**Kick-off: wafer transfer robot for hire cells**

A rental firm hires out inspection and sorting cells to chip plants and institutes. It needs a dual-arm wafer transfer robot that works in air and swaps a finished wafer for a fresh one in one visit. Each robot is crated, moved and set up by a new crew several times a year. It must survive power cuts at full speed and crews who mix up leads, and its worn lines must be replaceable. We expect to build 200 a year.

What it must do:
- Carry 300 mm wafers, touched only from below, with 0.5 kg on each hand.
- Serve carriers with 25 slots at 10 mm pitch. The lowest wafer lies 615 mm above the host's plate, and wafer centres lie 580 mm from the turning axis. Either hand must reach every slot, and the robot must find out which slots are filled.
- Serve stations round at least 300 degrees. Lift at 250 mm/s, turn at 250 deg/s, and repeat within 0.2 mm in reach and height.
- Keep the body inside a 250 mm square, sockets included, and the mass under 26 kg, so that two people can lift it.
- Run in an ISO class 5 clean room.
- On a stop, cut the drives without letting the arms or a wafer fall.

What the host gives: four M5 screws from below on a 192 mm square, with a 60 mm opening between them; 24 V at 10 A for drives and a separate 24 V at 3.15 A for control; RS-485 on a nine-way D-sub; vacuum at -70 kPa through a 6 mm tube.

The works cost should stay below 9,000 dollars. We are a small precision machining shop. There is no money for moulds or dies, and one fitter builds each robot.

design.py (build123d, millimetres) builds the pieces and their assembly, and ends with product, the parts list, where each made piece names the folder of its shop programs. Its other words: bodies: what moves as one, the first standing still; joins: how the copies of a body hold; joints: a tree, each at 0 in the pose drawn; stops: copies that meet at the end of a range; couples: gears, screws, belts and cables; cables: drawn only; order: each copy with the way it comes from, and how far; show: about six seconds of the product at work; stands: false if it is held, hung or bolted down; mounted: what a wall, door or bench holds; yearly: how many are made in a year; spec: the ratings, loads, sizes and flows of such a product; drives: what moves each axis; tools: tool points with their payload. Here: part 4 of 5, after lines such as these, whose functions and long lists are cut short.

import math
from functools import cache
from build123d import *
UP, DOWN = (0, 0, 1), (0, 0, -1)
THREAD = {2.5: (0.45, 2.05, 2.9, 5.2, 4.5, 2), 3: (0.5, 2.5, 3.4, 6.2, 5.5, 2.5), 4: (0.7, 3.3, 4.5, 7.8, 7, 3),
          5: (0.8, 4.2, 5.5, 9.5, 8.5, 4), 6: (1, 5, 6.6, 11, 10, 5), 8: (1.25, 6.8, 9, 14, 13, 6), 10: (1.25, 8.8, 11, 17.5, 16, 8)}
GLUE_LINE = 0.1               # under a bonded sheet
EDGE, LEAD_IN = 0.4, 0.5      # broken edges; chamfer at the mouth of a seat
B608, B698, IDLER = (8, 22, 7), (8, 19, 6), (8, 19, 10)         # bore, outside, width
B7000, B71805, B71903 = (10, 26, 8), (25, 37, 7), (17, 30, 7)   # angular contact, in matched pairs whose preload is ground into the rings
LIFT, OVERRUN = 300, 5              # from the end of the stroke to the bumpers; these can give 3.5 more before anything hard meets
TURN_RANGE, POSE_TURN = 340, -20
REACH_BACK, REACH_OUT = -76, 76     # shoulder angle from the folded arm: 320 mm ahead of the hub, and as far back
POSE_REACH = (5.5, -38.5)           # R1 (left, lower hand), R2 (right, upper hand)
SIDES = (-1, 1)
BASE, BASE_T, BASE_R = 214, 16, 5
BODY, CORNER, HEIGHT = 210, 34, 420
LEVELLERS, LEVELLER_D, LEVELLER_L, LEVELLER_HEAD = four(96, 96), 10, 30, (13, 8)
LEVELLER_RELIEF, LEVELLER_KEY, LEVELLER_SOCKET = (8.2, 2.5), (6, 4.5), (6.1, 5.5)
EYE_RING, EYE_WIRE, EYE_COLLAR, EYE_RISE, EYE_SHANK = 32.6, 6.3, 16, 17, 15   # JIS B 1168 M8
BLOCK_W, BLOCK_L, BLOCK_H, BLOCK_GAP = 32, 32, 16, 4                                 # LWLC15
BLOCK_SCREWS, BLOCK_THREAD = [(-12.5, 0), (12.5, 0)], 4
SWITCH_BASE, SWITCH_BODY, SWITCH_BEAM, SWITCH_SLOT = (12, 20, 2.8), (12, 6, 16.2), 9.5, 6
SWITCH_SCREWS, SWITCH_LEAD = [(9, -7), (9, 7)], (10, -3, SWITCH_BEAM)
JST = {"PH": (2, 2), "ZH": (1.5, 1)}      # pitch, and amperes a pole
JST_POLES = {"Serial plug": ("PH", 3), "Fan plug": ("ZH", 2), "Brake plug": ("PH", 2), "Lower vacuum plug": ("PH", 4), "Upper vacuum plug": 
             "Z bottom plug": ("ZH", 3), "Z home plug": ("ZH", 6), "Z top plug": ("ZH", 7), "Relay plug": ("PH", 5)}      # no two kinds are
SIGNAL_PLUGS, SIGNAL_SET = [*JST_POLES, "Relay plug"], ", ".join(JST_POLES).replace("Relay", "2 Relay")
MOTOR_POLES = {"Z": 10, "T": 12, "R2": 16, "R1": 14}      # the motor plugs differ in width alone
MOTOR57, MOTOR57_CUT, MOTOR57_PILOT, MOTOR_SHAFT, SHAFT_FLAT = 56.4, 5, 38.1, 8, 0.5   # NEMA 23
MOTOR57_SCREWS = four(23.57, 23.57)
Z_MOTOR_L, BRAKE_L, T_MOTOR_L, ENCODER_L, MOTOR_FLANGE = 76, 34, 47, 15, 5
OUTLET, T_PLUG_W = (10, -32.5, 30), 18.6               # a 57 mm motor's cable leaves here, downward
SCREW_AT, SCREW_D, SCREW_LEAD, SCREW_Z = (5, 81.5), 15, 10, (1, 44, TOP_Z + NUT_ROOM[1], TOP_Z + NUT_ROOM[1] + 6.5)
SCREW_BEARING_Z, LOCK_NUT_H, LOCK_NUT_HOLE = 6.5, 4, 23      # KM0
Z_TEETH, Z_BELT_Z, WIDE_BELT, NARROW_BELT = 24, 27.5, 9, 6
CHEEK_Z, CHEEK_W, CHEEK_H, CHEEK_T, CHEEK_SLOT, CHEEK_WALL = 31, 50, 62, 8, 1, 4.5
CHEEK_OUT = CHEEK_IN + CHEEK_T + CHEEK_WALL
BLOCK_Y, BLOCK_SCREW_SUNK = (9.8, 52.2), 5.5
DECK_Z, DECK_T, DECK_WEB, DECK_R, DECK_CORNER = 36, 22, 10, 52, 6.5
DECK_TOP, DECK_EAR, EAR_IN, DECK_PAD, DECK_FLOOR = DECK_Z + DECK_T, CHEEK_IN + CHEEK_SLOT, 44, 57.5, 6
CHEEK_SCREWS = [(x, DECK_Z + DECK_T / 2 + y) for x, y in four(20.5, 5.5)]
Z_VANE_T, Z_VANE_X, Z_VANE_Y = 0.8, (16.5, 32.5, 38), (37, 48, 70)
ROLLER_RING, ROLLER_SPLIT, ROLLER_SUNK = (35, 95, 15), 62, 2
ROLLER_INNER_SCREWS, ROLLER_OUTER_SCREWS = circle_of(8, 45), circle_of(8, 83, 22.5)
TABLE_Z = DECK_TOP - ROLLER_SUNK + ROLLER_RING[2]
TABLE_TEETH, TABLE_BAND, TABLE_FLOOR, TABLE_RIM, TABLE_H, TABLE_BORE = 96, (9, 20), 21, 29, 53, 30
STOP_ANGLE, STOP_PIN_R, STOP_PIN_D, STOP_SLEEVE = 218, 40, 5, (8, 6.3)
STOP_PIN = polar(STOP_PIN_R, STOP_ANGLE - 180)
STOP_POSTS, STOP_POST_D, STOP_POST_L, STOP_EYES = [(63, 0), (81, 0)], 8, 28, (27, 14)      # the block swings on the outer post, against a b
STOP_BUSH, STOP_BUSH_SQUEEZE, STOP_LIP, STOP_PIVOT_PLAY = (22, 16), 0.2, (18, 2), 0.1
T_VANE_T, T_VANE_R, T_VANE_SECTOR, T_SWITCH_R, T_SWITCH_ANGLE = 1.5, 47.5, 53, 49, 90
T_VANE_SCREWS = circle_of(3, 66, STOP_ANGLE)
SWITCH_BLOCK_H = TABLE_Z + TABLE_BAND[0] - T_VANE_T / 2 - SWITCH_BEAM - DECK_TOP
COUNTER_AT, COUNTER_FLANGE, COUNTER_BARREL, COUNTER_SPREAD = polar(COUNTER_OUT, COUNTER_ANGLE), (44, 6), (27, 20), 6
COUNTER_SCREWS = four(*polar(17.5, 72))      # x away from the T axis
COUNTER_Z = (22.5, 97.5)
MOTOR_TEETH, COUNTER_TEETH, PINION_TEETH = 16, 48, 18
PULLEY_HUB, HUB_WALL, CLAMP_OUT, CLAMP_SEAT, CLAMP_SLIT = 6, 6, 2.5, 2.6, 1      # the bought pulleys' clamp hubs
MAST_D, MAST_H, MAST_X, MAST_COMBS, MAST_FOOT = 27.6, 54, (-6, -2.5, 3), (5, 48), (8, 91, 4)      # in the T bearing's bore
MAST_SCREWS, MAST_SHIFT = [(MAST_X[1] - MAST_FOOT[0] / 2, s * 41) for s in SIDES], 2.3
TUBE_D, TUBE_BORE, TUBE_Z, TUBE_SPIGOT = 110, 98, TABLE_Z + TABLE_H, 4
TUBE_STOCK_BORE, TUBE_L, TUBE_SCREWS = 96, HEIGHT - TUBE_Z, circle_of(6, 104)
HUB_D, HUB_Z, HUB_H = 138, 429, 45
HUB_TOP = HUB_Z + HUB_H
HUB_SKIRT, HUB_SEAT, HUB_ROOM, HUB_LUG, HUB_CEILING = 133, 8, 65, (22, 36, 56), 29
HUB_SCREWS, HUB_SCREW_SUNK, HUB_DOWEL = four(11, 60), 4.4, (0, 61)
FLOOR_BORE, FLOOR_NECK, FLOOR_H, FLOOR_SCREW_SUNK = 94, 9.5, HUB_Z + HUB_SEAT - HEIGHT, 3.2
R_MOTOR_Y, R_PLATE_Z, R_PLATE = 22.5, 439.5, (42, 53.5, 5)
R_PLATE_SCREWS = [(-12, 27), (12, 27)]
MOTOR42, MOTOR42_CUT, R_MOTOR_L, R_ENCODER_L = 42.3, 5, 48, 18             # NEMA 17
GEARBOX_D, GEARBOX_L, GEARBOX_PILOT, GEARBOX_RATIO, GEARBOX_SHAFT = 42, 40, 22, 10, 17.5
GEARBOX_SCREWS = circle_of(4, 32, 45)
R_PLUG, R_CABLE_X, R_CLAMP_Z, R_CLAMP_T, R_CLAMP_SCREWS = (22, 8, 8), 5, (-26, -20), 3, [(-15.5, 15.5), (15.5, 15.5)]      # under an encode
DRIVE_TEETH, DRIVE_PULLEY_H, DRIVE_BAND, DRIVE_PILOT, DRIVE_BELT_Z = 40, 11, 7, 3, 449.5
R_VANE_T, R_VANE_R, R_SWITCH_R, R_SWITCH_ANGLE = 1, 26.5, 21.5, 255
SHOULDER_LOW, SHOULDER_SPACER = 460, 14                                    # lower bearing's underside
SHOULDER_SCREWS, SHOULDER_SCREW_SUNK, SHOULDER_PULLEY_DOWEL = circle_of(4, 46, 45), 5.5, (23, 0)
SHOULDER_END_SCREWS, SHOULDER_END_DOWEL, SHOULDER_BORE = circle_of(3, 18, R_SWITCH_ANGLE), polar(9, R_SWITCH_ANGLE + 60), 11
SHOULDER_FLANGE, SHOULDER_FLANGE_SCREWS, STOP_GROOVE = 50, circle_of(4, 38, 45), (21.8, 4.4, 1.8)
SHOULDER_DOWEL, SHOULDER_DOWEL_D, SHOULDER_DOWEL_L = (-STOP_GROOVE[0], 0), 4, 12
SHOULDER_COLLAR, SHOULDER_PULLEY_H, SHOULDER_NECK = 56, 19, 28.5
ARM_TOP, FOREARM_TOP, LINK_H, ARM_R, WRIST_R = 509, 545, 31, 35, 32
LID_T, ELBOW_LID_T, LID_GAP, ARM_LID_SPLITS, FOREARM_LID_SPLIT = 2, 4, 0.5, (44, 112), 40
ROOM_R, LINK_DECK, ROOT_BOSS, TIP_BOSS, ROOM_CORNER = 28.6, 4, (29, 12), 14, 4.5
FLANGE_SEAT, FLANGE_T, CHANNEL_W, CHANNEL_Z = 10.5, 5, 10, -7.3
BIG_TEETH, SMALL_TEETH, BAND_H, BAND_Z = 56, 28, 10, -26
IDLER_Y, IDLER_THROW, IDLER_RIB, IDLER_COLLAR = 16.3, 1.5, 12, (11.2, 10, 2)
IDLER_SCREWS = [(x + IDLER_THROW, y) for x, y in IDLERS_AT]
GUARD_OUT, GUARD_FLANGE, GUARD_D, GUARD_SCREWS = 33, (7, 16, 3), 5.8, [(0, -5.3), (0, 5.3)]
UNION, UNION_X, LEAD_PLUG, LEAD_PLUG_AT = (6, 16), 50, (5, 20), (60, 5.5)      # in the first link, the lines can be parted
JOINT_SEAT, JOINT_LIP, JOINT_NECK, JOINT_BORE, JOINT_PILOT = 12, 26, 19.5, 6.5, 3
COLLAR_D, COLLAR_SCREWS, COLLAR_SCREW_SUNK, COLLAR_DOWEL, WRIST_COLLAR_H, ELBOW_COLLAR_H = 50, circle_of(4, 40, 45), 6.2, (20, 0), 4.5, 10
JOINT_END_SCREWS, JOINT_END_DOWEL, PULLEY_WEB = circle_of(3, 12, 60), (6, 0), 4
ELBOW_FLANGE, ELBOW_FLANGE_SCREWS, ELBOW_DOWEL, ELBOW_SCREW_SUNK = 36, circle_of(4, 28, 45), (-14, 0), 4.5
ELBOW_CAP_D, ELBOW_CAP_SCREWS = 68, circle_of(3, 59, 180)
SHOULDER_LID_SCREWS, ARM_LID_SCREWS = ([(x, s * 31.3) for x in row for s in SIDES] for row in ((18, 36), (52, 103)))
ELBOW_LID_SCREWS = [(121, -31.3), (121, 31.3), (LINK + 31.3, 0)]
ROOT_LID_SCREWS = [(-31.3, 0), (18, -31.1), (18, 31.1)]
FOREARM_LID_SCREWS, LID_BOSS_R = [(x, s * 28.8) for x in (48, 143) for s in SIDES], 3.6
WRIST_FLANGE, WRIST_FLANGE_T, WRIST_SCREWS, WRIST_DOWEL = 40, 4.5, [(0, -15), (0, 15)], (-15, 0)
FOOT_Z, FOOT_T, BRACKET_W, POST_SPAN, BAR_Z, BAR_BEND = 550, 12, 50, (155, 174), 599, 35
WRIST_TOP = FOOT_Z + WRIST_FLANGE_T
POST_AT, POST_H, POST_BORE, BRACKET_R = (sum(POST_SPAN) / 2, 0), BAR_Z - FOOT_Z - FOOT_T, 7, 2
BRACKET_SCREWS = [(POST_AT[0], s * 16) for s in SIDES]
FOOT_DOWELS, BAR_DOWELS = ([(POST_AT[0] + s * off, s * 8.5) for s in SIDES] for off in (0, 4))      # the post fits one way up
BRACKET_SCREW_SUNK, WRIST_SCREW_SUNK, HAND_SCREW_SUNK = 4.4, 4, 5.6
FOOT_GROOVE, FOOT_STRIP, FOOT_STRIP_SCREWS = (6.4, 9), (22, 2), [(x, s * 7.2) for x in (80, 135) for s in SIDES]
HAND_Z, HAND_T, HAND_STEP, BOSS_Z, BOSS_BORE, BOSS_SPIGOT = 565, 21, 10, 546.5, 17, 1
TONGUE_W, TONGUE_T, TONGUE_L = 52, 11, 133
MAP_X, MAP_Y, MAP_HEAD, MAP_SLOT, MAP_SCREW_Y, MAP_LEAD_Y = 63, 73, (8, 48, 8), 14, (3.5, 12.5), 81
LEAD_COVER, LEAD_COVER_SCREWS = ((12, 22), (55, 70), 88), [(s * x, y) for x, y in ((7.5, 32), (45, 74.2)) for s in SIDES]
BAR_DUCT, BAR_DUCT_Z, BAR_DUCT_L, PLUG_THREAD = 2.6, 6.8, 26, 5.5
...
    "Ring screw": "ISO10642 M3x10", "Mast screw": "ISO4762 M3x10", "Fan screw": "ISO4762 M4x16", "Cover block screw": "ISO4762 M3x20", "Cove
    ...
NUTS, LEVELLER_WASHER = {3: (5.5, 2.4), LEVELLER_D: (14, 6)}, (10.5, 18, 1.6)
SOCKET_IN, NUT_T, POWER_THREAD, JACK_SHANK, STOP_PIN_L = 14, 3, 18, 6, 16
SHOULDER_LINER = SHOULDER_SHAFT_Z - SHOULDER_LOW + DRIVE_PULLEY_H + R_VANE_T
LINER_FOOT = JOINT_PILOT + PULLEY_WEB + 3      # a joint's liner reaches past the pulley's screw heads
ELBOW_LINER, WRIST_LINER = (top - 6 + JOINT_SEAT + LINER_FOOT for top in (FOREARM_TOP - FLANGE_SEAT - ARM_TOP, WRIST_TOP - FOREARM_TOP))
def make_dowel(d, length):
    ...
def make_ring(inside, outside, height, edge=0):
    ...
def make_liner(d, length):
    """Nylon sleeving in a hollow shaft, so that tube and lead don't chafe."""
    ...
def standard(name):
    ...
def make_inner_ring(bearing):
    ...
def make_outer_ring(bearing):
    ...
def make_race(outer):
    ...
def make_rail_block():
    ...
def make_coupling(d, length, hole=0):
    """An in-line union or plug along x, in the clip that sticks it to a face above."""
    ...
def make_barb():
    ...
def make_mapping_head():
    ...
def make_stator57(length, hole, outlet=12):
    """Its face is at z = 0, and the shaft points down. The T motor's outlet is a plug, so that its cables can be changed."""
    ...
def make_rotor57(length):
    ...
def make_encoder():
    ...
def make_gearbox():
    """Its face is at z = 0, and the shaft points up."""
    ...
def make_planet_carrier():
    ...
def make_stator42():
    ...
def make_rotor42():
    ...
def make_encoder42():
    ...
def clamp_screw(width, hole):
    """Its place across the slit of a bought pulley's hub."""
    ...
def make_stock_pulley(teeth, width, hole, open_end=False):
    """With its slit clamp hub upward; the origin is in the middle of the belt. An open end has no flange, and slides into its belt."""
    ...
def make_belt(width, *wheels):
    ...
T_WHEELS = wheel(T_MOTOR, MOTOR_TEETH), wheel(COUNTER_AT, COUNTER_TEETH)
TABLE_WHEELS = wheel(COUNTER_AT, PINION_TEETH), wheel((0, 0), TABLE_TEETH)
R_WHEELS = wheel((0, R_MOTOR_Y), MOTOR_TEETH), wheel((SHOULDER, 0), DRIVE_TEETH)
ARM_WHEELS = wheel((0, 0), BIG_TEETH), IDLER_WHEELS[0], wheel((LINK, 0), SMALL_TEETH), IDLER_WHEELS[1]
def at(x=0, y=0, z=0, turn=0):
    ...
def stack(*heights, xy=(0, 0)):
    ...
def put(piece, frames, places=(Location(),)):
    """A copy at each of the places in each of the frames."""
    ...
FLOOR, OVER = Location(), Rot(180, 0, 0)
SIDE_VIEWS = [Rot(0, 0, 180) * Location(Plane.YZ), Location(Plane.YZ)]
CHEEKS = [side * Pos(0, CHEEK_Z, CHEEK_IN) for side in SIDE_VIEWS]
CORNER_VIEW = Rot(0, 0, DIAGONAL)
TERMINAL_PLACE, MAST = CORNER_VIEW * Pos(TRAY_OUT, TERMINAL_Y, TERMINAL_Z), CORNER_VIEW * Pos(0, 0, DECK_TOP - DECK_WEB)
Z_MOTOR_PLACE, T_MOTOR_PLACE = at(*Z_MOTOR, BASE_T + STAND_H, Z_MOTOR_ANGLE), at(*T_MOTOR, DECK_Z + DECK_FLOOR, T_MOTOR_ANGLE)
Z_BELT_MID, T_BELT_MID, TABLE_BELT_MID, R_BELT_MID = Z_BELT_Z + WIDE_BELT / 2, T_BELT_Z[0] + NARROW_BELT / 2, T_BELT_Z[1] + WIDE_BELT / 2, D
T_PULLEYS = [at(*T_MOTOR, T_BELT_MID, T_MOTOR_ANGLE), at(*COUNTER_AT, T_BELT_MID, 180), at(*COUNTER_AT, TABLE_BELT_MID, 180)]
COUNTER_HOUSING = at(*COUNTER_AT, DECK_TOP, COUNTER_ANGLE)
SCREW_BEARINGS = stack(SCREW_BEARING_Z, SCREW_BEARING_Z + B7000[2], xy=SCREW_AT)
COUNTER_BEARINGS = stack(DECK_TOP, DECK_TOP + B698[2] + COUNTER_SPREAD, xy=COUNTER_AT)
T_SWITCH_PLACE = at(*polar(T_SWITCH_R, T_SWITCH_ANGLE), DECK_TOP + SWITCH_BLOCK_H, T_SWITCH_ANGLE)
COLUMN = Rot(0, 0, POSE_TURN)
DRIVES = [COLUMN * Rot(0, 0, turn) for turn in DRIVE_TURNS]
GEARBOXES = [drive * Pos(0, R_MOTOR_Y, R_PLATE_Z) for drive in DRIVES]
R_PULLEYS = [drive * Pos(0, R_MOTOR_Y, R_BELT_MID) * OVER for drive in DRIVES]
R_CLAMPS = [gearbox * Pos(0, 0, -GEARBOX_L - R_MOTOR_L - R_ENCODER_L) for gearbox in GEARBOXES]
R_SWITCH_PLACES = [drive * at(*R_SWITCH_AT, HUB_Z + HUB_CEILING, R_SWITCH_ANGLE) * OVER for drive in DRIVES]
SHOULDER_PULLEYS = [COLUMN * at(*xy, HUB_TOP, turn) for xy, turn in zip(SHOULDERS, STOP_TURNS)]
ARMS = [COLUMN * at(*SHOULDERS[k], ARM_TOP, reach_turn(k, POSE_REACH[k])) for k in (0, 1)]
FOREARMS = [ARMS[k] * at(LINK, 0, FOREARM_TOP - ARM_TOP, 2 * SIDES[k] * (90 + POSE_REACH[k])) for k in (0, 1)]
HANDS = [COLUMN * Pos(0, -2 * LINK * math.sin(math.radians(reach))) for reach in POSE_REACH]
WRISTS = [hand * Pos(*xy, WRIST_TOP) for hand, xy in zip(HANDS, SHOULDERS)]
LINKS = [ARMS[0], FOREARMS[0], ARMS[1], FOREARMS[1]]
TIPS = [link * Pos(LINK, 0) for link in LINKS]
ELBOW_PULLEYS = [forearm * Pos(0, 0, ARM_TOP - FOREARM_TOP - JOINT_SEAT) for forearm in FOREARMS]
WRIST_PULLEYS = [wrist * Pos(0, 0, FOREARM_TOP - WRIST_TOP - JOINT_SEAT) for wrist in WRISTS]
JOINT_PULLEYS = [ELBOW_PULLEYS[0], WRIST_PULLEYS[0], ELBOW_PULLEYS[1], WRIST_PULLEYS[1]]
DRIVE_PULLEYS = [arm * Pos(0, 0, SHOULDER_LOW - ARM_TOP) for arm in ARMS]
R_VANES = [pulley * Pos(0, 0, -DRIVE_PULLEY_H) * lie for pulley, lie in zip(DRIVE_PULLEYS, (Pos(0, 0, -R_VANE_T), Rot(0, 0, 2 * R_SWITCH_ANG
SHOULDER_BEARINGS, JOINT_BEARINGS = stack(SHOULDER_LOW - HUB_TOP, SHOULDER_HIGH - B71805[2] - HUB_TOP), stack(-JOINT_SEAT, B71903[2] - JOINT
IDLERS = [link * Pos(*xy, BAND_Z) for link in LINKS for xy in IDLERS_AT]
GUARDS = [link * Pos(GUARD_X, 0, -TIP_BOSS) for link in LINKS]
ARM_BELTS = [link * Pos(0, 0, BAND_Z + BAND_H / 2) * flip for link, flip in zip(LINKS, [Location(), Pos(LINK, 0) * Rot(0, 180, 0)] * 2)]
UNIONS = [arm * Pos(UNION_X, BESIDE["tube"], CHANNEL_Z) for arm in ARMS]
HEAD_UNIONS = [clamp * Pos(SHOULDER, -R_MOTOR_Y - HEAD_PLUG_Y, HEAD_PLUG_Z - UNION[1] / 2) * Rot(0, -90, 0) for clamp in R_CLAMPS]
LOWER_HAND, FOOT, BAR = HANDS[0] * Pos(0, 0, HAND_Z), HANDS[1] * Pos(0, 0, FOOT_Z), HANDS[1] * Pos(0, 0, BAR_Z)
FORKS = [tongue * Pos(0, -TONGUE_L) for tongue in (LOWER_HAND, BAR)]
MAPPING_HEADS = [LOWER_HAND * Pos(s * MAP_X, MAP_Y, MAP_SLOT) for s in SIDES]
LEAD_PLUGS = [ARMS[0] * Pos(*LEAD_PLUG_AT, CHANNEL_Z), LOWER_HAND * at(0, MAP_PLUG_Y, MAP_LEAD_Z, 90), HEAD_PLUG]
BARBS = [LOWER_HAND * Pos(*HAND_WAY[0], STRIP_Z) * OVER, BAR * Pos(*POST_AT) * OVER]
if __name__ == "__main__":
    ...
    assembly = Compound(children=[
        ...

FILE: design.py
        *put(make_cheek(), CHEEKS),  # Cheek
        *put(make_rail_block(), CHEEKS, [Pos(0, y, CHEEK_T + BLOCK_H) * OVER for y in BLOCK_Y]),  # Rail block
        *put(standard("Block screw"), [cheek * Pos(0, y) for cheek in CHEEKS for y in BLOCK_Y], seats(BLOCK_SCREWS, BLOCK_SCREW_SUNK, UP)),  # Block screw
        SIDE_VIEWS[1] * Pos(0, Z_VANE_Y[0], CHEEK_OUT) * make_z_vane(),  # Z vane-1
        *put(standard("Cheek screw"), [side * Pos(x, y, CHEEK_OUT + (Z_VANE_T if k and x > 0 else 0)) for k, side in enumerate(SIDE_VIEWS) for x, y in CHEEK_SCREWS]),  # Cheek screw
        Pos(0, 0, DECK_TOP - ROLLER_SUNK) * make_race(True),  # Roller ring outer race-1
        COLUMN * Pos(0, 0, DECK_TOP - ROLLER_SUNK) * make_race(False),  # Roller ring inner race-1
        *put(standard("Outer race screw"), FLOOR, seats(ROLLER_OUTER_SCREWS, DECK_TOP - DECK_WEB, UP)),  # Outer race screw
        MAST * make_cable_mast(),  # Cable mast-1
        *put(standard("Mast screw"), MAST, seats(MAST_SCREWS, -MAST_FOOT[2], UP)),  # Mast screw
        at(0, 0, DECK_TOP, STOP_ANGLE) * make_stop_block(),  # Stop block-1
        Rot(0, 0, STOP_ANGLE) * Pos(*STOP_POSTS[0], DECK_TOP + STOP_LIP[1]) * make_ring(STOP_POST_D - STOP_BUSH_SQUEEZE, *STOP_BUSH, edge=LEAD_IN),  # Stop bush-1
        *put(make_dowel(STOP_POST_D, STOP_POST_L), Rot(0, 0, STOP_ANGLE), seats(STOP_POSTS, DECK_TOP - DECK_WEB)),  # Stop post
        T_SWITCH_PLACE * Pos(0, 0, -SWITCH_BLOCK_H) * make_switch_block(),  # Switch block-1
        *put(standard("T switch screw"), T_SWITCH_PLACE, seats(SWITCH_SCREWS, SWITCH_BASE[2])),  # T switch screw
        COUNTER_HOUSING * make_countershaft_housing(),  # Countershaft housing-1
        *put(standard("Housing screw"), COUNTER_HOUSING, seats(COUNTER_SCREWS, COUNTER_FLANGE[1])),  # Housing screw
        Pos(*COUNTER_AT, COUNTER_Z[0]) * make_countershaft(),  # Countershaft-1
        *put(make_inner_ring(B698), COUNTER_BEARINGS),  # Countershaft bearing inner ring
        *put(make_outer_ring(B698), COUNTER_BEARINGS),  # Countershaft bearing outer ring
        Pos(*COUNTER_AT, DECK_TOP + B698[2]) * make_countershaft_spacer(),  # Countershaft spacer-1
        T_MOTOR_PLACE * make_stator57(T_MOTOR_L, 4, T_PLUG_W),  # T motor-1
        T_MOTOR_PLACE * make_rotor57(T_MOTOR_L),  # T rotor-1
        T_MOTOR_PLACE * Pos(0, 0, T_MOTOR_L) * make_encoder(),  # T encoder-1
        *put(standard("T motor screw"), T_MOTOR_PLACE, seats(MOTOR57_SCREWS, -DECK_FLOOR, UP)),  # T motor screw
        *put(make_stock_pulley(MOTOR_TEETH, NARROW_BELT, MOTOR_SHAFT, open_end=True), [*R_PULLEYS, T_PULLEYS[0]]),  # Motor pulley
        T_PULLEYS[1] * make_stock_pulley(COUNTER_TEETH, NARROW_BELT, B698[0]),  # Countershaft pulley-1
        T_PULLEYS[2] * make_stock_pulley(PINION_TEETH, WIDE_BELT, B698[0], open_end=True),  # Countershaft pinion-1
        Pos(0, 0, T_BELT_MID) * make_belt(NARROW_BELT, *T_WHEELS),  # T belt-1
        Pos(0, 0, TABLE_BELT_MID) * make_belt(WIDE_BELT, *TABLE_WHEELS),  # Turntable belt-1
        # Column and hub
        COLUMN * Pos(0, 0, TABLE_Z) * make_turntable(),  # Turntable-1
        *put(standard("Turntable screw"), COLUMN, seats(ROLLER_INNER_SCREWS, TABLE_Z + TABLE_FLOOR)),  # Turntable screw
        COLUMN * Pos(*STOP_PIN, TABLE_Z + 1) * make_dowel(STOP_PIN_D, STOP_PIN_L),  # Stop pin-1
        COLUMN * Pos(*STOP_PIN, TABLE_Z + 1) * make_ring(STOP_PIN_D + 0.1, *STOP_SLEEVE),  # Stop sleeve-1
        COLUMN * Pos(0, 0, TABLE_Z + TABLE_BAND[0] - T_VANE_T) * make_t_vane(),  # T vane-1
        *put(standard("T vane screw"), COLUMN, seats(T_VANE_SCREWS, TABLE_Z + TABLE_BAND[0] - T_VANE_T, UP)),  # T vane screw
        COLUMN * Pos(0, 0, TUBE_Z) * make_lift_tube(),  # Lift tube-1
        *put(standard("Lower tube screw"), COLUMN, seats(TUBE_SCREWS, TABLE_Z + TABLE_RIM, UP)),  # Lower tube screw
        COLUMN * Pos(0, 0, HEIGHT) * make_hub_floor(),  # Hub floor-1
        *put(standard("Upper tube screw"), COLUMN, seats(TUBE_SCREWS, HEIGHT + FLOOR_H - FLOOR_SCREW_SUNK)),  # Upper tube screw
        COLUMN * Pos(*HUB_DOWEL, HUB_Z + 1) * standard("Hub dowel"),  # Hub dowel-1
        COLUMN * Pos(0, 0, HUB_Z) * make_hub(),  # Hub-1
        *put(standard("Hub screw"), COLUMN, seats(HUB_SCREWS, HUB_TOP - HUB_SCREW_SUNK)),  # Hub screw
        # R drives and shoulders
        *put(make_motor_plate(), GEARBOXES),  # Motor plate
        *put(standard("Motor plate screw"), GEARBOXES, seats(R_PLATE_SCREWS, 0, UP)),  # Motor plate screw
        *put(make_gearbox(), GEARBOXES),  # R gearbox
        *put(make_planet_carrier(), GEARBOXES),  # R gearbox output
        *put(make_stator42(), GEARBOXES, stack(-GEARBOX_L)),  # R motor
        *put(make_rotor42(), GEARBOXES, stack(-GEARBOX_L)),  # R rotor
        *put(make_encoder42(), GEARBOXES, stack(-GEARBOX_L - R_MOTOR_L)),  # R encoder
        *put(make_cable_clamp(), R_CLAMPS),  # Cable clamp
        *put(standard("Cable clamp screw"), R_CLAMPS, seats(R_CLAMP_SCREWS, -R_CLAMP_T, UP)),  # Cable clamp screw
        *put(make_coupling(*UNION, 2), HEAD_UNIONS),  # Head union
        *put(standard("Gearbox screw"), GEARBOXES, seats(GEARBOX_SCREWS, R_PLATE[2])),  # Gearbox screw
        *put(make_belt(NARROW_BELT, *R_WHEELS), DRIVES, stack(R_BELT_MID)),  # R belt
        *put(standard("R switch screw"), R_SWITCH_PLACES, seats(SWITCH_SCREWS, SWITCH_BASE[2])),  # R switch screw
        *put(make_drive_pulley(), DRIVE_PULLEYS),  # Drive pulley
        *put(standard("Drive pulley dowel"), DRIVE_PULLEYS, [Pos(*SHOULDER_END_DOWEL, -DRIVE_PILOT - 5)]),  # Drive pulley dowel
        *put(make_r_vane(), R_VANES),  # R vane
        *put(standard("Drive pulley screw"), DRIVE_PULLEYS, seats(SHOULDER_END_SCREWS, -DRIVE_PULLEY_H - R_VANE_T, UP)),  # Drive pulley screw
        *put(make_shoulder_pulley(), SHOULDER_PULLEYS),  # Shoulder pulley
        *put(standard("Shoulder pulley screw"), SHOULDER_PULLEYS, seats(SHOULDER_SCREWS, HUB_CEILING + SHOULDER_SCREW_SUNK - HUB_H, UP)),  # Shoulder pulley screw
        *put(make_inner_ring(B71805), SHOULDER_PULLEYS, SHOULDER_BEARINGS),  # Shoulder bearing inner ring
        *put(make_outer_ring(B71805), SHOULDER_PULLEYS, SHOULDER_BEARINGS),  # Shoulder bearing outer ring
        *put(make_shoulder_spacer(), SHOULDER_PULLEYS, stack(SHOULDER_LOW + B71805[2] - HUB_TOP)),  # Shoulder spacer
        *put(make_shoulder_inner_spacer(), SHOULDER_PULLEYS, stack(SHOULDER_LOW + B71805[2] - HUB_TOP)),  # Shoulder inner spacer
        *put(make_shoulder_shaft(), ARMS, stack(-FLANGE_SEAT)),  # Shoulder shaft
        *put(standard("Shoulder flange screw"), ARMS, seats(SHOULDER_FLANGE_SCREWS, -FLANGE_SEAT - FLANGE_T, UP)),  # Shoulder flange screw
        *put(make_dowel(SHOULDER_DOWEL_D, SHOULDER_DOWEL_L), ARMS, [Pos(*SHOULDER_DOWEL, HUB_TOP + SHOULDER_PULLEY_H - STOP_GROOVE[2] + EDGE - ARM_TOP)]),  # Shoulder stop pin
        # Arms
        *put(make_upper_arm(), ARMS),  # Upper arm
        *put(make_forearm(), FOREARMS),  # Forearm
        *put(make_inner_ring(B71903), TIPS, JOINT_BEARINGS),  # Joint bearing inner ring
        *put(make_outer_ring(B71903), TIPS, JOINT_BEARINGS),  # Joint bearing outer ring
        *put(standard("Fixed pulley dowel"), [*(p * Pos(*SHOULDER_PULLEY_DOWEL) for p in SHOULDER_PULLEYS), *(tip * Pos(*COLLAR_DOWEL) for tip in TIPS[::2])], stack(-5)),  # Fixed pulley dowel
        *put(make_elbow_collar(), TIPS[::2]),  # Elbow collar
        *put(standard("Elbow collar screw"), TIPS[::2], seats(COLLAR_SCREWS, COLLAR_SCREW_SUNK - TIP_BOSS, UP)),  # Elbow collar screw
        *put(make_wrist_collar(), TIPS[1::2]),  # Wrist collar
        *put(standard("Wrist collar screw"), TIPS[1::2], seats(COLLAR_SCREWS, COLLAR_SCREW_SUNK - TIP_BOSS, UP)),  # Wrist collar screw
        *put(make_elbow_shaft(), FOREARMS, stack(-FLANGE_SEAT)),  # Elbow shaft
        *put(standard("Elbow flange screw"), FOREARMS, seats(ELBOW_FLANGE_SCREWS, -ELBOW_SCREW_SUNK)),  # Elbow flange screw
        *put(standard("Elbow dowel"), FOREARMS, [Pos(*ELBOW_DOWEL, -FLANGE_SEAT - FLANGE_T)]),  # Elbow dowel
        *put(make_wrist_shaft(), WRISTS),  # Wrist shaft
        *put(make_elbow_pulley(), ELBOW_PULLEYS),  # Elbow pulley
        *put(make_wrist_pulley(), WRIST_PULLEYS),  # Wrist pulley
        *put(standard("Joint pulley screw"), JOINT_PULLEYS, seats(JOINT_END_SCREWS, -JOINT_PILOT - PULLEY_WEB, UP)),  # Joint pulley screw
        *put(standard("Joint pulley dowel"), JOINT_PULLEYS, [Pos(*JOINT_END_DOWEL, -JOINT_PILOT - PULLEY_WEB)]),  # Joint pulley dowel
        *put(make_liner(SHOULDER_BORE, SHOULDER_LINER), DRIVE_PULLEYS, stack(-DRIVE_PULLEY_H - R_VANE_T)),  # Shoulder liner
        *put(make_liner(JOINT_BORE, ELBOW_LINER), ELBOW_PULLEYS, stack(-LINER_FOOT)),  # Elbow liner
        *put(make_liner(JOINT_BORE, WRIST_LINER), WRIST_PULLEYS, stack(-LINER_FOOT)),  # Wrist liner
        *put(make_line_guard(), GUARDS),  # Line guard
        *put(standard("Guard screw"), GUARDS, seats(GUARD_SCREWS, -GUARD_FLANGE[2], UP)),  # Guard screw
        *put(make_coupling(*UNION, 1.2), UNIONS),  # Tube union
        *put(make_coupling(*LEAD_PLUG), LEAD_PLUGS),  # Lead plug
        *put(make_belt(WIDE_BELT, *ARM_WHEELS), ARM_BELTS),  # Arm belt
        *put(make_idler_eccentric(), IDLERS, stack(-BAND_Z - TIP_BOSS)),  # Idler eccentric
        *put(make_inner_ring(IDLER), IDLERS),  # Idler bearing inner ring
        *put(make_outer_ring(IDLER), IDLERS),  # Idler bearing outer ring
        *put(standard("Idler screw"), LINKS, seats(IDLER_SCREWS, BAND_Z - IDLER_COLLAR[2], UP)),  # Idler screw
        *put(make_shoulder_lid(), ARMS, stack(-LINK_H - LID_T)),  # Shoulder lid
        *put(make_arm_lid(), ARMS, stack(-LINK_H - LID_T)),  # Arm lid
        *put(standard("Arm lid screw"), ARMS, seats(SHOULDER_LID_SCREWS + ARM_LID_SCREWS, -LINK_H - LID_T, UP)),  # Arm lid screw
        *put(make_elbow_lid(), ARMS, stack(-LINK_H - ELBOW_LID_T)),  # Elbow lid
        *put(standard("Elbow lid screw"), ARMS, seats(ELBOW_LID_SCREWS, -LINK_H - ELBOW_LID_T, UP)),  # Elbow lid screw
        *put(make_forearm_root_lid(), FOREARMS, stack(-LINK_H - LID_T)),  # Forearm root lid
        *put(make_forearm_lid(), FOREARMS, stack(-LINK_H - LID_T)),  # Forearm lid
        *put(standard("Forearm lid screw"), FOREARMS, seats(ROOT_LID_SCREWS + FOREARM_LID_SCREWS, -LINK_H - LID_T, UP)),  # Forearm lid screw
        *put(make_elbow_cap(), FOREARMS),  # Elbow cap
        *put(standard("Elbow cap screw"), FOREARMS, seats(ELBOW_CAP_SCREWS, LID_T)),  # Elbow cap screw
        # Hands
        WRISTS[0] * Pos(0, 0, BOSS_Z - WRIST_TOP) * make_wrist_boss(),  # Wrist boss-1
        LOWER_HAND * make_lower_hand(),  # Lower hand-1
        *put(standard("Hand screw"), WRISTS[0], seats(WRIST_SCREWS, HAND_Z + HAND_T - HAND_SCREW_SUNK - WRIST_TOP)),  # Hand screw
        WRISTS[0] * Pos(*WRIST_DOWEL, -WRIST_FLANGE_T) * standard("Hand dowel"),  # Hand dowel-1
        LOWER_HAND * Pos(0, 0, STRIP_Z) * make_hand_strip(),  # Hand strip-1
        *put(make_mapping_head(), MAPPING_HEADS),  # Mapping head
        *put(standard("Mapping head screw"), MAPPING_HEADS, seats([(0, y) for y in MAP_SCREW_Y], -MAP_HEAD[2], UP)),  # Mapping head screw
        LOWER_HAND * make_lead_cover(),  # Lead cover-1
        *put(standard("Lead cover screw"), LOWER_HAND, seats(LEAD_COVER_SCREWS, 0, UP)),  # Lead cover screw
        FOOT * make_bracket_foot(),  # Bracket foot-1
        *put(standard("Foot screw"), WRISTS[1], seats(WRIST_SCREWS, FOOT_T - WRIST_SCREW_SUNK - WRIST_FLANGE_T)),  # Foot screw
        WRISTS[1] * Pos(*WRIST_DOWEL, -WRIST_FLANGE_T) * standard("Foot dowel"),  # Foot dowel-1
        FOOT * make_foot_strip(),  # Foot strip-1
        *put(standard("Foot strip screw"), FOOT, seats(FOOT_STRIP_SCREWS, 0, UP)),  # Foot strip screw
        FOOT * Pos(*POST_AT, FOOT_T) * make_bracket_post(),  # Bracket post-1
        *put(standard("Post screw"), HANDS[1], seats(BRACKET_SCREWS, FOOT_Z + BRACKET_SCREW_SUNK, UP) + seats(BRACKET_SCREWS, BAR_Z + TONGUE_T - BRACKET_SCREW_SUNK)),  # Post screw
        *put(standard("Post dowel"), HANDS[1], seats(FOOT_DOWELS, FOOT_Z + FOOT_T + 6, UP) + seats(BAR_DOWELS, BAR_Z - 6)),  # Post dowel
        BAR * make_bracket_bar(),  # Bracket bar-1
        BAR * Pos(0, 0, STRIP_Z) * make_bar_strip(),  # Bar strip-1

        BAR * seat((POST_SPAN[1], 0, BAR_DUCT_Z), (-1, 0, 0)) * standard("Duct plug"),  # Duct plug-1
        *put(make_barb(), BARBS),  # Barb
        *put(make_fork(), FORKS),  # Fork
        *put(make_fork_skin(), FORKS, stack(SKIN_SEAT - GLUE_LINE - SKIN_T)),  # Fork skin
        *put(make_pad_lip(), FORKS, [Pos(*way[-1], BLADE_T + PAD_H - PAD_LIP_T) for way in BLADE_WAYS]),  # Pad lip
        *put(make_ring(*SHIM), FORKS, seats(BLADE_SCREWS, BLADE_T)),  # Fork shim
        *put(standard("Fork seal"), FORKS, [Pos(0, PORT_Y, BLADE_T - O_RING_SEAT[1] + O_RING[1] / 2)]),  # Fork seal
        *put(standard("Fork screw"), FORKS, seats(BLADE_SCREWS, 0, UP)),  # Fork screw
    ])


# ================================================================ Product

def copies(text, k=0):
    """'Rail, 10 Rail screw' names the copies of the k-th such set."""
    names = []
    for item in text.split(", "):
        count, _, rest = item.partition(" ")
        count, name = (int(count), rest) if count.isdigit() else (1, item)
        names += [f"{name}-{k * count + n + 1}" for n in range(count)]
    return names


def point(frame, *xyz):
    return [round(v, 3) for v in (frame * Pos(*xyz)).position]


def heading(frame, *xyz):
    return [round(v, 5) for v in (frame * Pos(*xyz)).position - frame.position]


def made(material, finish, names):
    return {name: {"folder": name.lower().replace(" ", "_"), "material": material, "finish": finish} for name in names.split(", ")}


def bought(name, finish, grams, *threads):
    return {"bought": name, "finish": finish, "grams": grams, **({"threads": list(threads)} if threads else {})}


def thread(male, d, pitch, start, end):
    return {"male": male, "d": d, "pitch": pitch, "from": start, "to": end}


def tapped_holes(points, size, z0, z1):
    return [thread(False, size, THREAD[size][0], [*xy, z0], [*xy, z1]) for xy in points]


def bearing(name, number):
    return {f"{name} bearing {ring} ring": {"bought": f"BEARING {number}"} for ring in ("inner", "outer")}


def special_bearing(name, unit, inner, outer):
    return {f"{name} bearing {ring} ring": bought(unit, "steel", grams) for ring, grams in (("inner", inner), ("outer", outer))}


def stock_pulley(teeth, width, hole, grams, flanges="two flanges"):
    screw = clamp_screw(width, hole)
    return bought(f"timing pulley 3GT with clamp hub, {teeth} teeth, {flanges}, for a {width} mm belt, bore {hole}", "aluminium", grams,
                  thread(False, 3, THREAD[3][0], point(screw, 0, 0, -CLAMP_SEAT - CLAMP_SLIT / 2), point(screw, 0, 0, -CLAMP_SEAT - 7)))


def stock_belt(length, width):
    return {**bought(f"timing belt {length}-3GT-{width}", "black rubber", round(length * width * 0.0025, 1)), "material": "rubber CR"}


ANODISED, SATIN = "#c9c8cf anodised aluminium", "#bdbcc4 anodised aluminium"
Z_UNIT = "low-inductance NEMA 23 stepper motor 4 A, 1.75 mH, 1.8 N m held and 0.4 N m at 1500 rpm, with 24 V 5 W spring-applied brake of 1 N m and 1000-line encoder"
T_UNIT = "NEMA 23 stepper motor 0.8 N m 2.8 A with 1000-line encoder and a 10-pole plug for its cables"
R_UNIT = "NEMA 17 stepper motor 0.45 N m 1.7 A with 10:1 planetary gearbox of 3 arcmin backlash and 1000-line encoder"
SCREW_UNIT = "ground ball screw 15 x 10 with flanged nut and machined ends"
RING_UNIT = "crossed-roller bearing 35 x 95 x 15, sealed, with tapped rings"
PAIRED = "sealed angular-contact ball bearing {}, {} x {} x {}, of a pair matched back to back"

PIECES = {
    **made("aluminium 6061-T6", ANODISED, "Base plate, Top plate, Upright, Cover block, Motor stand, Bearing cap, Cheek, Carriage deck, Switch block, "
           "Countershaft housing, Turntable, Lift tube, Hub, Motor plate, Wrist boss, Lower hand, Bracket foot, Bracket post, Bracket bar"),
    **made("aluminium 6061-T6", "#26262a anodised aluminium", "Hub floor"),
    **made("aluminium 7075-T6", ANODISED, "Stop block, Upper arm, Forearm, Drive pulley, Elbow pulley, Wrist pulley"),
    **made("aluminium 7075-T6", "#26262a anodised aluminium", "Shoulder pulley, Elbow collar"),
    **made("aluminium 7075-T6", "#55565c paint", "Fork"),
    **made("aluminium 5052-H32", "#55565c anodised aluminium", "Fork skin"),
    **made("aluminium 5052-H32", SATIN, "Front cover, Rear cover"),
    **made("aluminium 5052-H32", ANODISED, "Socket panel, Valve tray, Shoulder lid, Arm lid, Elbow lid, Forearm root lid, Forearm lid, Elbow cap, Lead cover, Hand strip, Foot strip, Bar strip"),
    **made("stainless steel 303", "stainless steel", "Screw spacer, Countershaft, Countershaft spacer, Shoulder spacer, Shoulder inner spacer, Shoulder shaft, Elbow shaft, Wrist shaft, "
           "Wrist collar, Idler eccentric, Levelling screw"),
    **made("stainless steel 304", "stainless steel", "Z vane, T vane, R vane"),
    **made("acetal (POM)", "black plastic", "Hub ring"),
    **made("PA12", "dark grey plastic", "Cable comb, Cable mast, Cable clamp, Line guard"),
    **made("FR4", "green plastic", "Z driver board, T driver board, R2 driver board, R1 driver board, Motion board"),
    **{name: {"bought": norm, "finish": "black rubber" if "ORING" in norm else "stainless steel"} for name, norm in STANDARD.items()},
    **bearing("Top", 608), **bearing("Countershaft", 698),
    **special_bearing("Thrust", PAIRED.format(7000, *B7000), 6, 13),
    **special_bearing("Shoulder", PAIRED.format(71805, *B71805), 8, 13),
    **special_bearing("Joint", PAIRED.format(71903, *B71903), 6, 11),
    **special_bearing("Idler", "sealed double-row ball bearing {} x {} x {}".format(*IDLER), 4, 8),
    "Roller ring outer race": bought(RING_UNIT, "steel", 400, *tapped_holes(ROLLER_OUTER_SCREWS, 4, 0, ROLLER_RING[2])),
    "Roller ring inner race": bought(RING_UNIT, "steel", 230, *tapped_holes(ROLLER_INNER_SCREWS, 4, ROLLER_RING[2], 0)),
    "Rail": bought("miniature linear guide rail LWL15, 390 long", "steel", 415),
    "Rail block": bought("miniature linear guide block LWLC15, short", "steel", 30, *tapped_holes(BLOCK_SCREWS, 3, BLOCK_H, BLOCK_H - BLOCK_THREAD)),
    "Ball screw": bought(SCREW_UNIT, "steel", 520, thread(True, B7000[0], 0.75, [0, 0, SCREW_Z[0]], [0, 0, SCREW_BEARING_Z + 1.5])),
    "Ball nut": bought(SCREW_UNIT, "steel", 200),
    "Lock nut": bought("bearing lock nut KM0, M10x0.75", "blackened steel", 5, thread(False, B7000[0], 0.75, [0, 0, 0], [0, 0, LOCK_NUT_H])),
    "Z motor": bought(Z_UNIT, "black paint", 780), "Z rotor": bought(Z_UNIT, "steel", 270),
    "Z brake": bought(Z_UNIT, "zinc steel", 380), "Z encoder": bought(Z_UNIT, "black plastic", 50),
    "T motor": bought(T_UNIT, "black paint", 440, *tapped_holes(MOTOR57_SCREWS, 4, 0, MOTOR_FLANGE)),
    "T rotor": bought(T_UNIT, "steel", 140), "T encoder": bought(T_UNIT, "black plastic", 50),
    "R gearbox": bought(R_UNIT, "steel", 200, *tapped_holes(GEARBOX_SCREWS, 3, 0, -7)), "R gearbox output": bought(R_UNIT, "steel", 100),
    "R motor": bought(R_UNIT, "black paint", 280), "R rotor": bought(R_UNIT, "steel", 80),
    "R encoder": bought(R_UNIT, "black plastic", 40, *tapped_holes(R_CLAMP_SCREWS, 3, -R_ENCODER_L, 7 - R_ENCODER_L)),
    "Z motor pulley": stock_pulley(Z_TEETH, WIDE_BELT, MOTOR_SHAFT, 14, "one flange"), "Ball screw pulley": stock_pulley(Z_TEETH, WIDE_BELT, B7000[0], 15),
    "Motor pulley": stock_pulley(MOTOR_TEETH, NARROW_BELT, MOTOR_SHAFT, 7, "one flange"), "Countershaft pulley": stock_pulley(COUNTER_TEETH, NARROW_BELT, B698[0], 42),
    "Countershaft pinion": stock_pulley(PINION_TEETH, WIDE_BELT, B698[0], 9, "one flange"),
    "Z belt": stock_belt(195, WIDE_BELT), "T belt": stock_belt(258, NARROW_BELT), "Turntable belt": stock_belt(339, WIDE_BELT),
    "R belt": stock_belt(174, NARROW_BELT),
    "Arm belt": {**bought(f"timing belt 462-3GT-{WIDE_BELT}, polyurethane with steel cords", "black rubber", 12), "material": "TPU"},
    **{f"{name} liner": {**bought(f"nylon sleeving {d} x 0.3, {length} long", "white plastic", 0.4), "material": "PA6"}
       for name, d, length in (("Shoulder", SHOULDER_BORE, SHOULDER_LINER), ("Elbow", JOINT_BORE, ELBOW_LINER), ("Wrist", JOINT_BORE, WRIST_LINER))},
    **{name: {**bought(f"hardened dowel pin {d} m6 x {length}, ISO 8734", "steel", grams), "material": "bearing steel 100Cr6"}
       for name, d, length, grams in (("Stop pin", STOP_PIN_D, STOP_PIN_L, 2.5), ("Stop post", STOP_POST_D, STOP_POST_L, 11), ("Shoulder stop pin", SHOULDER_DOWEL_D, SHOULDER_DOWEL_L, 1.2))},
    "Stop sleeve": {**bought("urethane sleeve 5 x 8 x 6.3, 95 Shore A", "black rubber", 0.2), "material": "TPU"},
    "Stop bush": {**bought("urethane bush {} x {} x {}, 90 Shore A".format(STOP_POST_D - STOP_BUSH_SQUEEZE, *STOP_BUSH), "black rubber", 6), "material": "TPU"},
    "Eye bolt": bought("eye bolt JIS B 1168 M8", "stainless steel", 32, thread(True, 8, 1.25, [0, 0, 0], [0, 0, -EYE_SHANK])),
    "Levelling nut": bought("small hexagon nut M10x1.25, 14 across flats, JIS B 1181", "stainless steel", 4.5, thread(False, LEVELLER_D, THREAD[LEVELLER_D][0], [0, 0, 0], [0, 0, NUTS[LEVELLER_D][1]])),
    "Levelling washer": bought("small washer 10.5 x 18 x 1.6, ISO 7092", "stainless steel", 2.1),
    "Fork shim": bought("shim ring 3.1 x 6 x 0.2, from a set in steps of 0.01", "stainless steel", 0.03),
    "Bumper": {**bought("urethane bumper 10 x 15, 90 Shore A", "black rubber", 1.4), "material": "TPU"},
    "Fan": bought("fan 60 x 60 x 10 with guard, 24 V 1.5 W", "black plastic", 28),
    "Power socket": bought("12-pole circular panel socket, 5 A a pole, M18x0.75", "nickel", 22, thread(True, POWER_THREAD, 0.75, [0, 0, 0], [0, 0, -SOCKET_IN])),
    "Power socket nut": bought("panel nut M18x0.75", "nickel", 3, thread(False, POWER_THREAD, 0.75, [0, 0, 0], [0, 0, NUT_T])),
    "Serial socket": bought("D-sub 9 panel socket", "nickel", 9),
    "Jack screw": bought("D-sub jack screw with M3x6 stud", "nickel", 0.9, thread(True, 3, 0.5, [0, 0, 0], [0, 0, -JACK_SHANK])),
    "Thermal pad": {**bought("silicone thermal pad 14 x 14 x 3.5, squeezed to 3", "grey rubber", 1.7), "material": "silicone"},
    "Vacuum inlet": bought("push-in bulkhead union, 6 mm to 4 mm tube", "nickel", 14, thread(True, 12, 1, [0, 0, 0], [0, 0, -SOCKET_IN])),
    "Vacuum inlet nut": bought("panel nut M12x1", "nickel", 3, thread(False, 12, 1, [0, 0, 0], [0, 0, NUT_T])),
    "Stop relay": bought("relay with force-guided contacts, 3 NO 6 A and 1 NC, coil 24 V 0.4 W with diode, on a flange socket", "black plastic", 30),
    "Return terminal": bought("distribution terminal, six push-in poles on one bar, 17.5 A, self-adhesive", "blue plastic", 5),
    "Earth lug": bought("crimp ring terminal M4, toothed", "tin", 1),
    "Cable chain end": bought("cable chain 7 x 35 inside, R25, 26 links of 9.1, with its two end brackets", "black plastic", 16),
    "Tube union": bought("push-in reducing union, 3 mm to 2 mm tube, in an adhesive clip", "black plastic", 1.5),
    "Head union": bought("push-in straight union for 3 mm tube, in an adhesive clip", "black plastic", 1.5),
    "Lead plug": bought("in-line plug and socket, 4-pole, 5 across, in an adhesive clip", "black plastic", 1.5),
    "Port plug": bought("blanking plug for a 4 mm push-in port", "white plastic", 0.3),
    "Vacuum unit": bought("stacking vacuum unit 24 V 1 W with a through supply gallery: three-way valve, filter and vacuum switch with display", "light grey plastic", 60),
    "Barb": bought("barb fitting M3 with gasket, for 2 x 1.2 tube", "nickel", 0.5, thread(True, 3, 0.5, [0, 0, 0], [0, 0, -2.4])),
    "Photo switch": bought("slotted photo switch 5 to 24 V 15 mA, NPN, with lead", "black plastic", 3),
    "T home switch": bought("slotted photo switch 5 to 24 V 15 mA, NPN, with a built-in socket for its lead", "black plastic", 3),
    "Pad lip": {**bought("lip ring 28.4 x 8.4 outside and 26 x 6 inside, cut from conductive polyurethane sheet 0.5", "black rubber", 0.05), "material": "TPU"},
    "Mapping head": bought("through-beam mapping sensor head 24 V 20 mA", "aluminium", 6),
    **{f"{axis} motor plug": bought(f"Micro-Fit 3.0 header and plug, {poles}-pole, 5 A", "black plastic", round(0.4 * poles, 1)) for axis, poles in MOTOR_POLES.items()},
    "Power plug": bought("Micro-Fit 3.0 header and plug, 2-pole, 5 A", "black plastic", 1),
    "Control plug": bought("Micro-Fit 3.0 header and plug, 6-pole, 5 A", "black plastic", 3),
    **{name: bought(f"JST {series} header and plug, {poles}-pole, {JST[series][1]} A", "white plastic", round(0.2 * poles, 1)) for name, (series, poles) in JST_POLES.items()},
    "Bus plug": bought("keyed 1.27 mm header and ribbon plug, 10-pole", "black plastic", 0.8),
}

PIECES["Base plate"]["threads"] = tapped_holes(LEVELLERS, LEVELLER_D, BASE_T, 0)
PIECES["Levelling screw"]["threads"] = [thread(True, LEVELLER_D, THREAD[LEVELLER_D][0], [0, 0, 0], [0, 0, LEVELLER_L - LEVELLER_RELIEF[1]])]

ARM_NUMBERS = (0, 1)
BODIES = {
    "frame": ["Base plate-1"],
    "z screw": copies("Ball screw, Ball screw pulley, 2 Thrust bearing inner ring, Lock nut, Screw spacer, Top bearing inner ring") + ["Pulley clamp screw-7"],
    "z rotor": copies("Z rotor, Z motor pulley") + ["Pulley clamp screw-6"],
    "carriage": copies("Carriage deck, 2 Cheek, 4 Rail block, 8 Block screw, Z vane, 8 Cheek screw, Ball nut, 4 Ball nut screw, Roller ring outer race, 8 Outer race screw, "
                       "Stop block, Stop bush, 2 Stop post, Switch block, 2 T switch screw, Countershaft housing, Countershaft spacer, 4 Housing screw, 2 Countershaft bearing outer ring, "
                       "T motor, T encoder, 4 T motor screw, T belt, Turntable belt, 2 Deck comb screw, Cable mast, 2 Mast screw") + ["Cable comb-2", "Cable chain end-2", "T home switch-1"],
    "countershaft": copies("Countershaft, 2 Countershaft bearing inner ring, Countershaft pulley, Countershaft pinion") + ["Pulley clamp screw-4", "Pulley clamp screw-5"],
    "t rotor": ["T rotor-1", "Motor pulley-3", "Pulley clamp screw-3"],
    "column": copies("Turntable, Roller ring inner race, 8 Turntable screw, Stop pin, Stop sleeve, T vane, 3 T vane screw, Lift tube, 6 Lower tube screw, Hub floor, 6 Upper tube screw, "
                     "Hub dowel, Hub, 4 Hub screw, 2 Motor plate, 4 Motor plate screw, 2 R gearbox, 2 R motor, 2 R encoder, 2 Cable clamp, 4 Cable clamp screw, 8 Gearbox screw, 2 R belt, "
                     "4 R switch screw, 2 Shoulder pulley, 8 Shoulder pulley screw, 2 Fixed pulley dowel, 4 Shoulder bearing outer ring, 2 Shoulder spacer, 2 Head union")
    + ["Photo switch-4", "Photo switch-5", "Lead plug-3"],
}
IN_LINK = "2 Joint bearing outer ring, Arm belt, 2 Idler eccentric, 2 Idler bearing inner ring, 2 Idler screw, Line guard, 2 Guard screw"
ON_SHAFT = "2 Joint bearing inner ring, 3 Joint pulley screw, Joint pulley dowel"
HAND_PIECES = ["Wrist boss, Lower hand, 2 Hand screw, Hand dowel, Hand strip, 2 Mapping head, 4 Mapping head screw, Lead cover, 4 Lead cover screw",
               "Bracket foot, 2 Foot screw, Foot dowel, Foot strip, 4 Foot strip screw, Bracket post, 4 Post screw, 4 Post dowel, Bracket bar, Bar strip, Duct plug"]
for k in ARM_NUMBERS:
    BODIES |= {
        f"r{k + 1} rotor": copies("R rotor", k),
        f"r{k + 1} pinion": copies("R gearbox output, Motor pulley, Pulley clamp screw", k),
        f"arm {k + 1}": copies("Upper arm, Shoulder shaft, Shoulder liner, 4 Shoulder flange screw, Shoulder stop pin, 2 Shoulder bearing inner ring, Shoulder inner spacer, Drive pulley, "
                               "Drive pulley dowel, R vane, 3 Drive pulley screw, Elbow collar, 4 Elbow collar screw, Tube union, Shoulder lid, Arm lid, 8 Arm lid screw, Elbow lid, "
                               "3 Elbow lid screw", k) + copies(IN_LINK, 2 * k) + copies("Fixed pulley dowel", 2 + k),
        f"forearm {k + 1}": copies("Forearm, Elbow shaft, Elbow liner, 4 Elbow flange screw, Elbow dowel, Elbow pulley, Wrist collar, 4 Wrist collar screw, Forearm root lid, Forearm lid, "
                                   "7 Forearm lid screw, Elbow cap, 3 Elbow cap screw", k) + copies(ON_SHAFT, 2 * k) + copies(IN_LINK, 2 * k + 1),
        f"hand {k + 1}": copies("Wrist shaft, Wrist liner, Wrist pulley, Barb, Fork, Fork skin, 2 Pad lip, Fork seal, 4 Fork shim, 4 Fork screw", k) + copies(ON_SHAFT, 2 * k + 1) + copies(HAND_PIECES[k]),
    }
BODIES |= {f"idler {j + 1}": copies("Idler bearing outer ring", j) for j in range(len(IDLERS))}
BODIES["arm 1"].append("Lead plug-1")
BODIES["hand 1"].append("Lead plug-2")


def joined(how, these, those):
    """Each of the first copies with its share of the second."""
    return [[name, those[n * len(those) // len(these)], how] for n, name in enumerate(these)]


JOINT_SHAFTS = copies("Elbow shaft, Wrist shaft") + copies("Elbow shaft, Wrist shaft", 1)
DRIVER_BOARDS = copies(", ".join(f"{axis} driver board" for axis in MOTOR_POLES))
JOINS = [      # the lock nut and all screws that move with an axis go in with thread locker
    *joined("press", copies("4 Upright dowel"), ["Upright-2"]),
    *joined("glue", copies("8 Bumper"), copies("Base plate, Top plate")),
    *joined("clamp", copies("3 Motor pulley, Countershaft pulley, Countershaft pinion, Z motor pulley, Ball screw pulley"),
            copies("2 R gearbox output, T rotor, Countershaft, Countershaft, Z rotor, Ball screw")),
    *joined("press", copies("4 Fixed pulley dowel"), copies("Hub, Hub, 2 Upper arm")),
    *joined("glue", copies("2 Tube union, 3 Lead plug, 2 Head union"), copies("2 Upper arm, Upper arm, Lower hand, Cable clamp, 2 Cable clamp")),
    ["Return terminal-1", "Valve tray-1", "glue"], ["Stop sleeve-1", "Stop pin-1", "glue"], ["Port plug-1", "Vacuum unit-1", "press"],
    *joined("press", copies("2 Stop post, Stop bush, Stop bush"), copies("Carriage deck, Carriage deck, Stop block, Stop post")),
    *joined("solder", copies(", ".join(f"{axis} motor plug" for axis in MOTOR_POLES)), DRIVER_BOARDS),
    *joined("solder", copies("4 Power plug, Control plug"), DRIVER_BOARDS + copies("Motion board")),
    *joined("solder", copies("5 Bus plug"), DRIVER_BOARDS + copies("Motion board")),
    *joined("solder", copies(SIGNAL_SET), copies("Motion board")),
    *joined("press", copies("Top bearing inner ring, Stop pin, Hub dowel, 2 Drive pulley dowel, 2 Shoulder stop pin, 2 Elbow dowel, Hand dowel, Foot dowel"),
            copies("Ball screw, Turntable, Hub floor, 2 Shoulder shaft, 2 Shoulder shaft, 2 Elbow shaft, 2 Wrist shaft")),
    *joined("press", copies("4 Joint pulley dowel"), JOINT_SHAFTS),
    *joined("press", copies("4 Post dowel"), copies("Bracket post")),
    *joined("press", copies("2 Countershaft bearing inner ring"), copies("Countershaft")),      # with a sleeve on the inner ring
    *joined("press", copies("5 Clinch nut"), ["Valve tray-1"] * 4 + ["Socket panel-1"]),
    *joined("glue", copies("2 Shoulder liner, 2 Elbow liner, 2 Wrist liner"), copies("2 Shoulder shaft, 2 Elbow shaft, 2 Wrist shaft")),
    *joined("press", copies("4 Shoulder bearing inner ring"), copies("2 Shoulder shaft")),
    *joined("press", copies("8 Joint bearing inner ring"), JOINT_SHAFTS),
    *joined("glue", copies("8 Idler bearing inner ring"), copies("8 Idler eccentric")),      # retaining compound
    *joined("glue", copies("4 Thermal pad"), ["Upright-2"]),
    ["Duct plug-1", "Bracket bar-1", "glue"],      # thread sealant
    *joined("glue", copies("Hand strip, Bar strip, 2 Fork skin"), copies("Lower hand, Bracket bar, 2 Fork")),      # epoxy
    *joined("glue", copies("4 Pad lip"), copies("2 Fork")),      # conductive epoxy
]


def hinge(name, on, moves, frame, way=1, **more):
    return {"name": name, "type": "hinge", "on": on, "moves": moves, "at": point(frame, 0, 0, 0), "axis": [0, 0, way], **more}


def belted(follows, drive, wheels, belt, **more):
    return {"follows": follows, "drive": drive, "between": wheels, "belt": belt, **more}


JOINTS = [      # T and both R axes meet their stop pins just beyond these ranges
    {"name": "Z", "type": "slide", "on": "frame", "moves": "carriage", "at": [0, 0, DECK_TOP], "axis": UP, "range": [-OVERRUN, LIFT + OVERRUN]},
    hinge("z screw", "frame", "z screw", SCREW_BEARINGS[1]),
    hinge("z rotor", "frame", "z rotor", Z_MOTOR_PLACE),
    hinge("T", "carriage", "column", Pos(0, 0, TABLE_Z - ROLLER_RING[2] / 2), range=[s * TURN_RANGE / 2 - POSE_TURN for s in SIDES]),
    hinge("countershaft", "carriage", "countershaft", COUNTER_BEARINGS[1]),
    hinge("t rotor", "carriage", "t rotor", T_MOTOR_PLACE),
]
COUPLES = [
    {"follows": "z screw", "drive": "Z", "ratio": -360 / SCREW_LEAD, "between": ["Ball screw-1", "Ball nut-1"], "unit": True},
    belted("z rotor", "z screw", ["Z motor pulley-1", "Ball screw pulley-1"], "Z belt-1"),
    belted("countershaft", "T", ["Countershaft pinion-1", "Turntable-1"], "Turntable belt-1"),
    belted("t rotor", "countershaft", ["Motor pulley-3", "Countershaft pulley-1"], "T belt-1"),
]
DRIVES_RATED = [      # what the steppers give at 24 V and full speed, and at low speed, after the gearing
    {"joint": "Z", "by": ["Z motor-1", "Z rotor-1"], "rated": 190, "peak": 600, "speed": 250, "brake": True},
    {"joint": "T", "by": ["T motor-1", "T rotor-1"], "rated": 6, "peak": 9, "speed": 250, "brake": False},
]
for k in ARM_NUMBERS:
    n, out = k + 1, -SIDES[k]
    back, ahead = REACH_BACK - POSE_REACH[k], REACH_OUT - POSE_REACH[k]
    JOINTS += [
        hinge(f"R{n}", "column", f"arm {n}", SHOULDER_PULLEYS[k], out, range=[back, ahead]),
        hinge(f"r{n} pinion", "column", f"r{n} pinion", GEARBOXES[k], out),
        hinge(f"r{n} rotor", "column", f"r{n} rotor", GEARBOXES[k] * Pos(0, 0, -GEARBOX_L), out),
        hinge(f"elbow {n}", f"arm {n}", f"forearm {n}", TIPS[2 * k], out, range=[-2 * ahead, -2 * back]),
        hinge(f"wrist {n}", f"forearm {n}", f"hand {n}", TIPS[2 * k + 1], out, range=[back, ahead]),
    ]
    COUPLES += [
        belted(f"r{n} pinion", f"R{n}", copies("Motor pulley, Drive pulley", k), f"R belt-{n}"),
        {"follows": f"r{n} rotor", "drive": f"r{n} pinion", "ratio": GEARBOX_RATIO, "between": copies("R rotor, R gearbox output", k), "unit": True},
        # The driving pulleys stand still on hub and first link while the belts are carried round them, so elbow and wrist turn the other way
        belted(f"elbow {n}", f"R{n}", copies("Elbow pulley, Shoulder pulley", k), f"Arm belt-{2 * k + 1}", ratio=-BIG_TEETH / SMALL_TEETH),
        belted(f"wrist {n}", f"elbow {n}", copies("Wrist pulley, Elbow collar", k), f"Arm belt-{2 * k + 2}", ratio=-SMALL_TEETH / BIG_TEETH),
    ]
    for j in range(4 * k, 4 * k + 4):
        link, joint = (("arm", "elbow"), ("forearm", "wrist"))[j // 2 % 2]
        JOINTS.append(hinge(f"idler {j + 1}", f"{link} {n}", f"idler {j + 1}", IDLERS[j], out))
        COUPLES.append(belted(f"idler {j + 1}", f"{joint} {n}", [f"Idler bearing outer ring-{j + 1}", f"{joint.title()} pulley-{n}"], f"Arm belt-{j // 2 + 1}", crossed=True))
    # The drivers limit the R motors' current to what the 6 mm R belts carry
    DRIVES_RATED.append({"joint": f"R{n}", "by": copies("R motor, R rotor", k), "rated": 2.5, "peak": 3.2, "speed": 75, "brake": False})


# ---- Order of assembly

LEFT, RIGHT, FRONT, REAR = (-1, 0, 0), (1, 0, 0), (0, -1, 0), (0, 1, 0)
INWARD, OUTWARD = (RIGHT, LEFT), (LEFT, RIGHT)
FROM_CORNER, FROM_MIDDLE = heading(CORNER_VIEW, 1, 0, 0), heading(CORNER_VIEW, -1, 0, 0)


def fit(what, way=None, k=0, travel=80):
    names = [what] if "@" in what or what[-1].isdigit() else copies(what, k)
    return {"put": names, **({"from": way, "travel": travel} if way else {})}


def fit_all(text, way, k=0, travel=80):
    return [fit(item, way, k, travel) for item in text.split(", ")]


def fit_bearing(name, way, k=0, travel=80):
    return fit(f"{name} bearing inner ring, {name} bearing outer ring", way, k, travel)


def fit_belt(name):
    """An endless belt is looped over its pulley with two flanges; the other pulley's open end enters it later."""
    return {"put": copies(name), "in_place": "wound"}
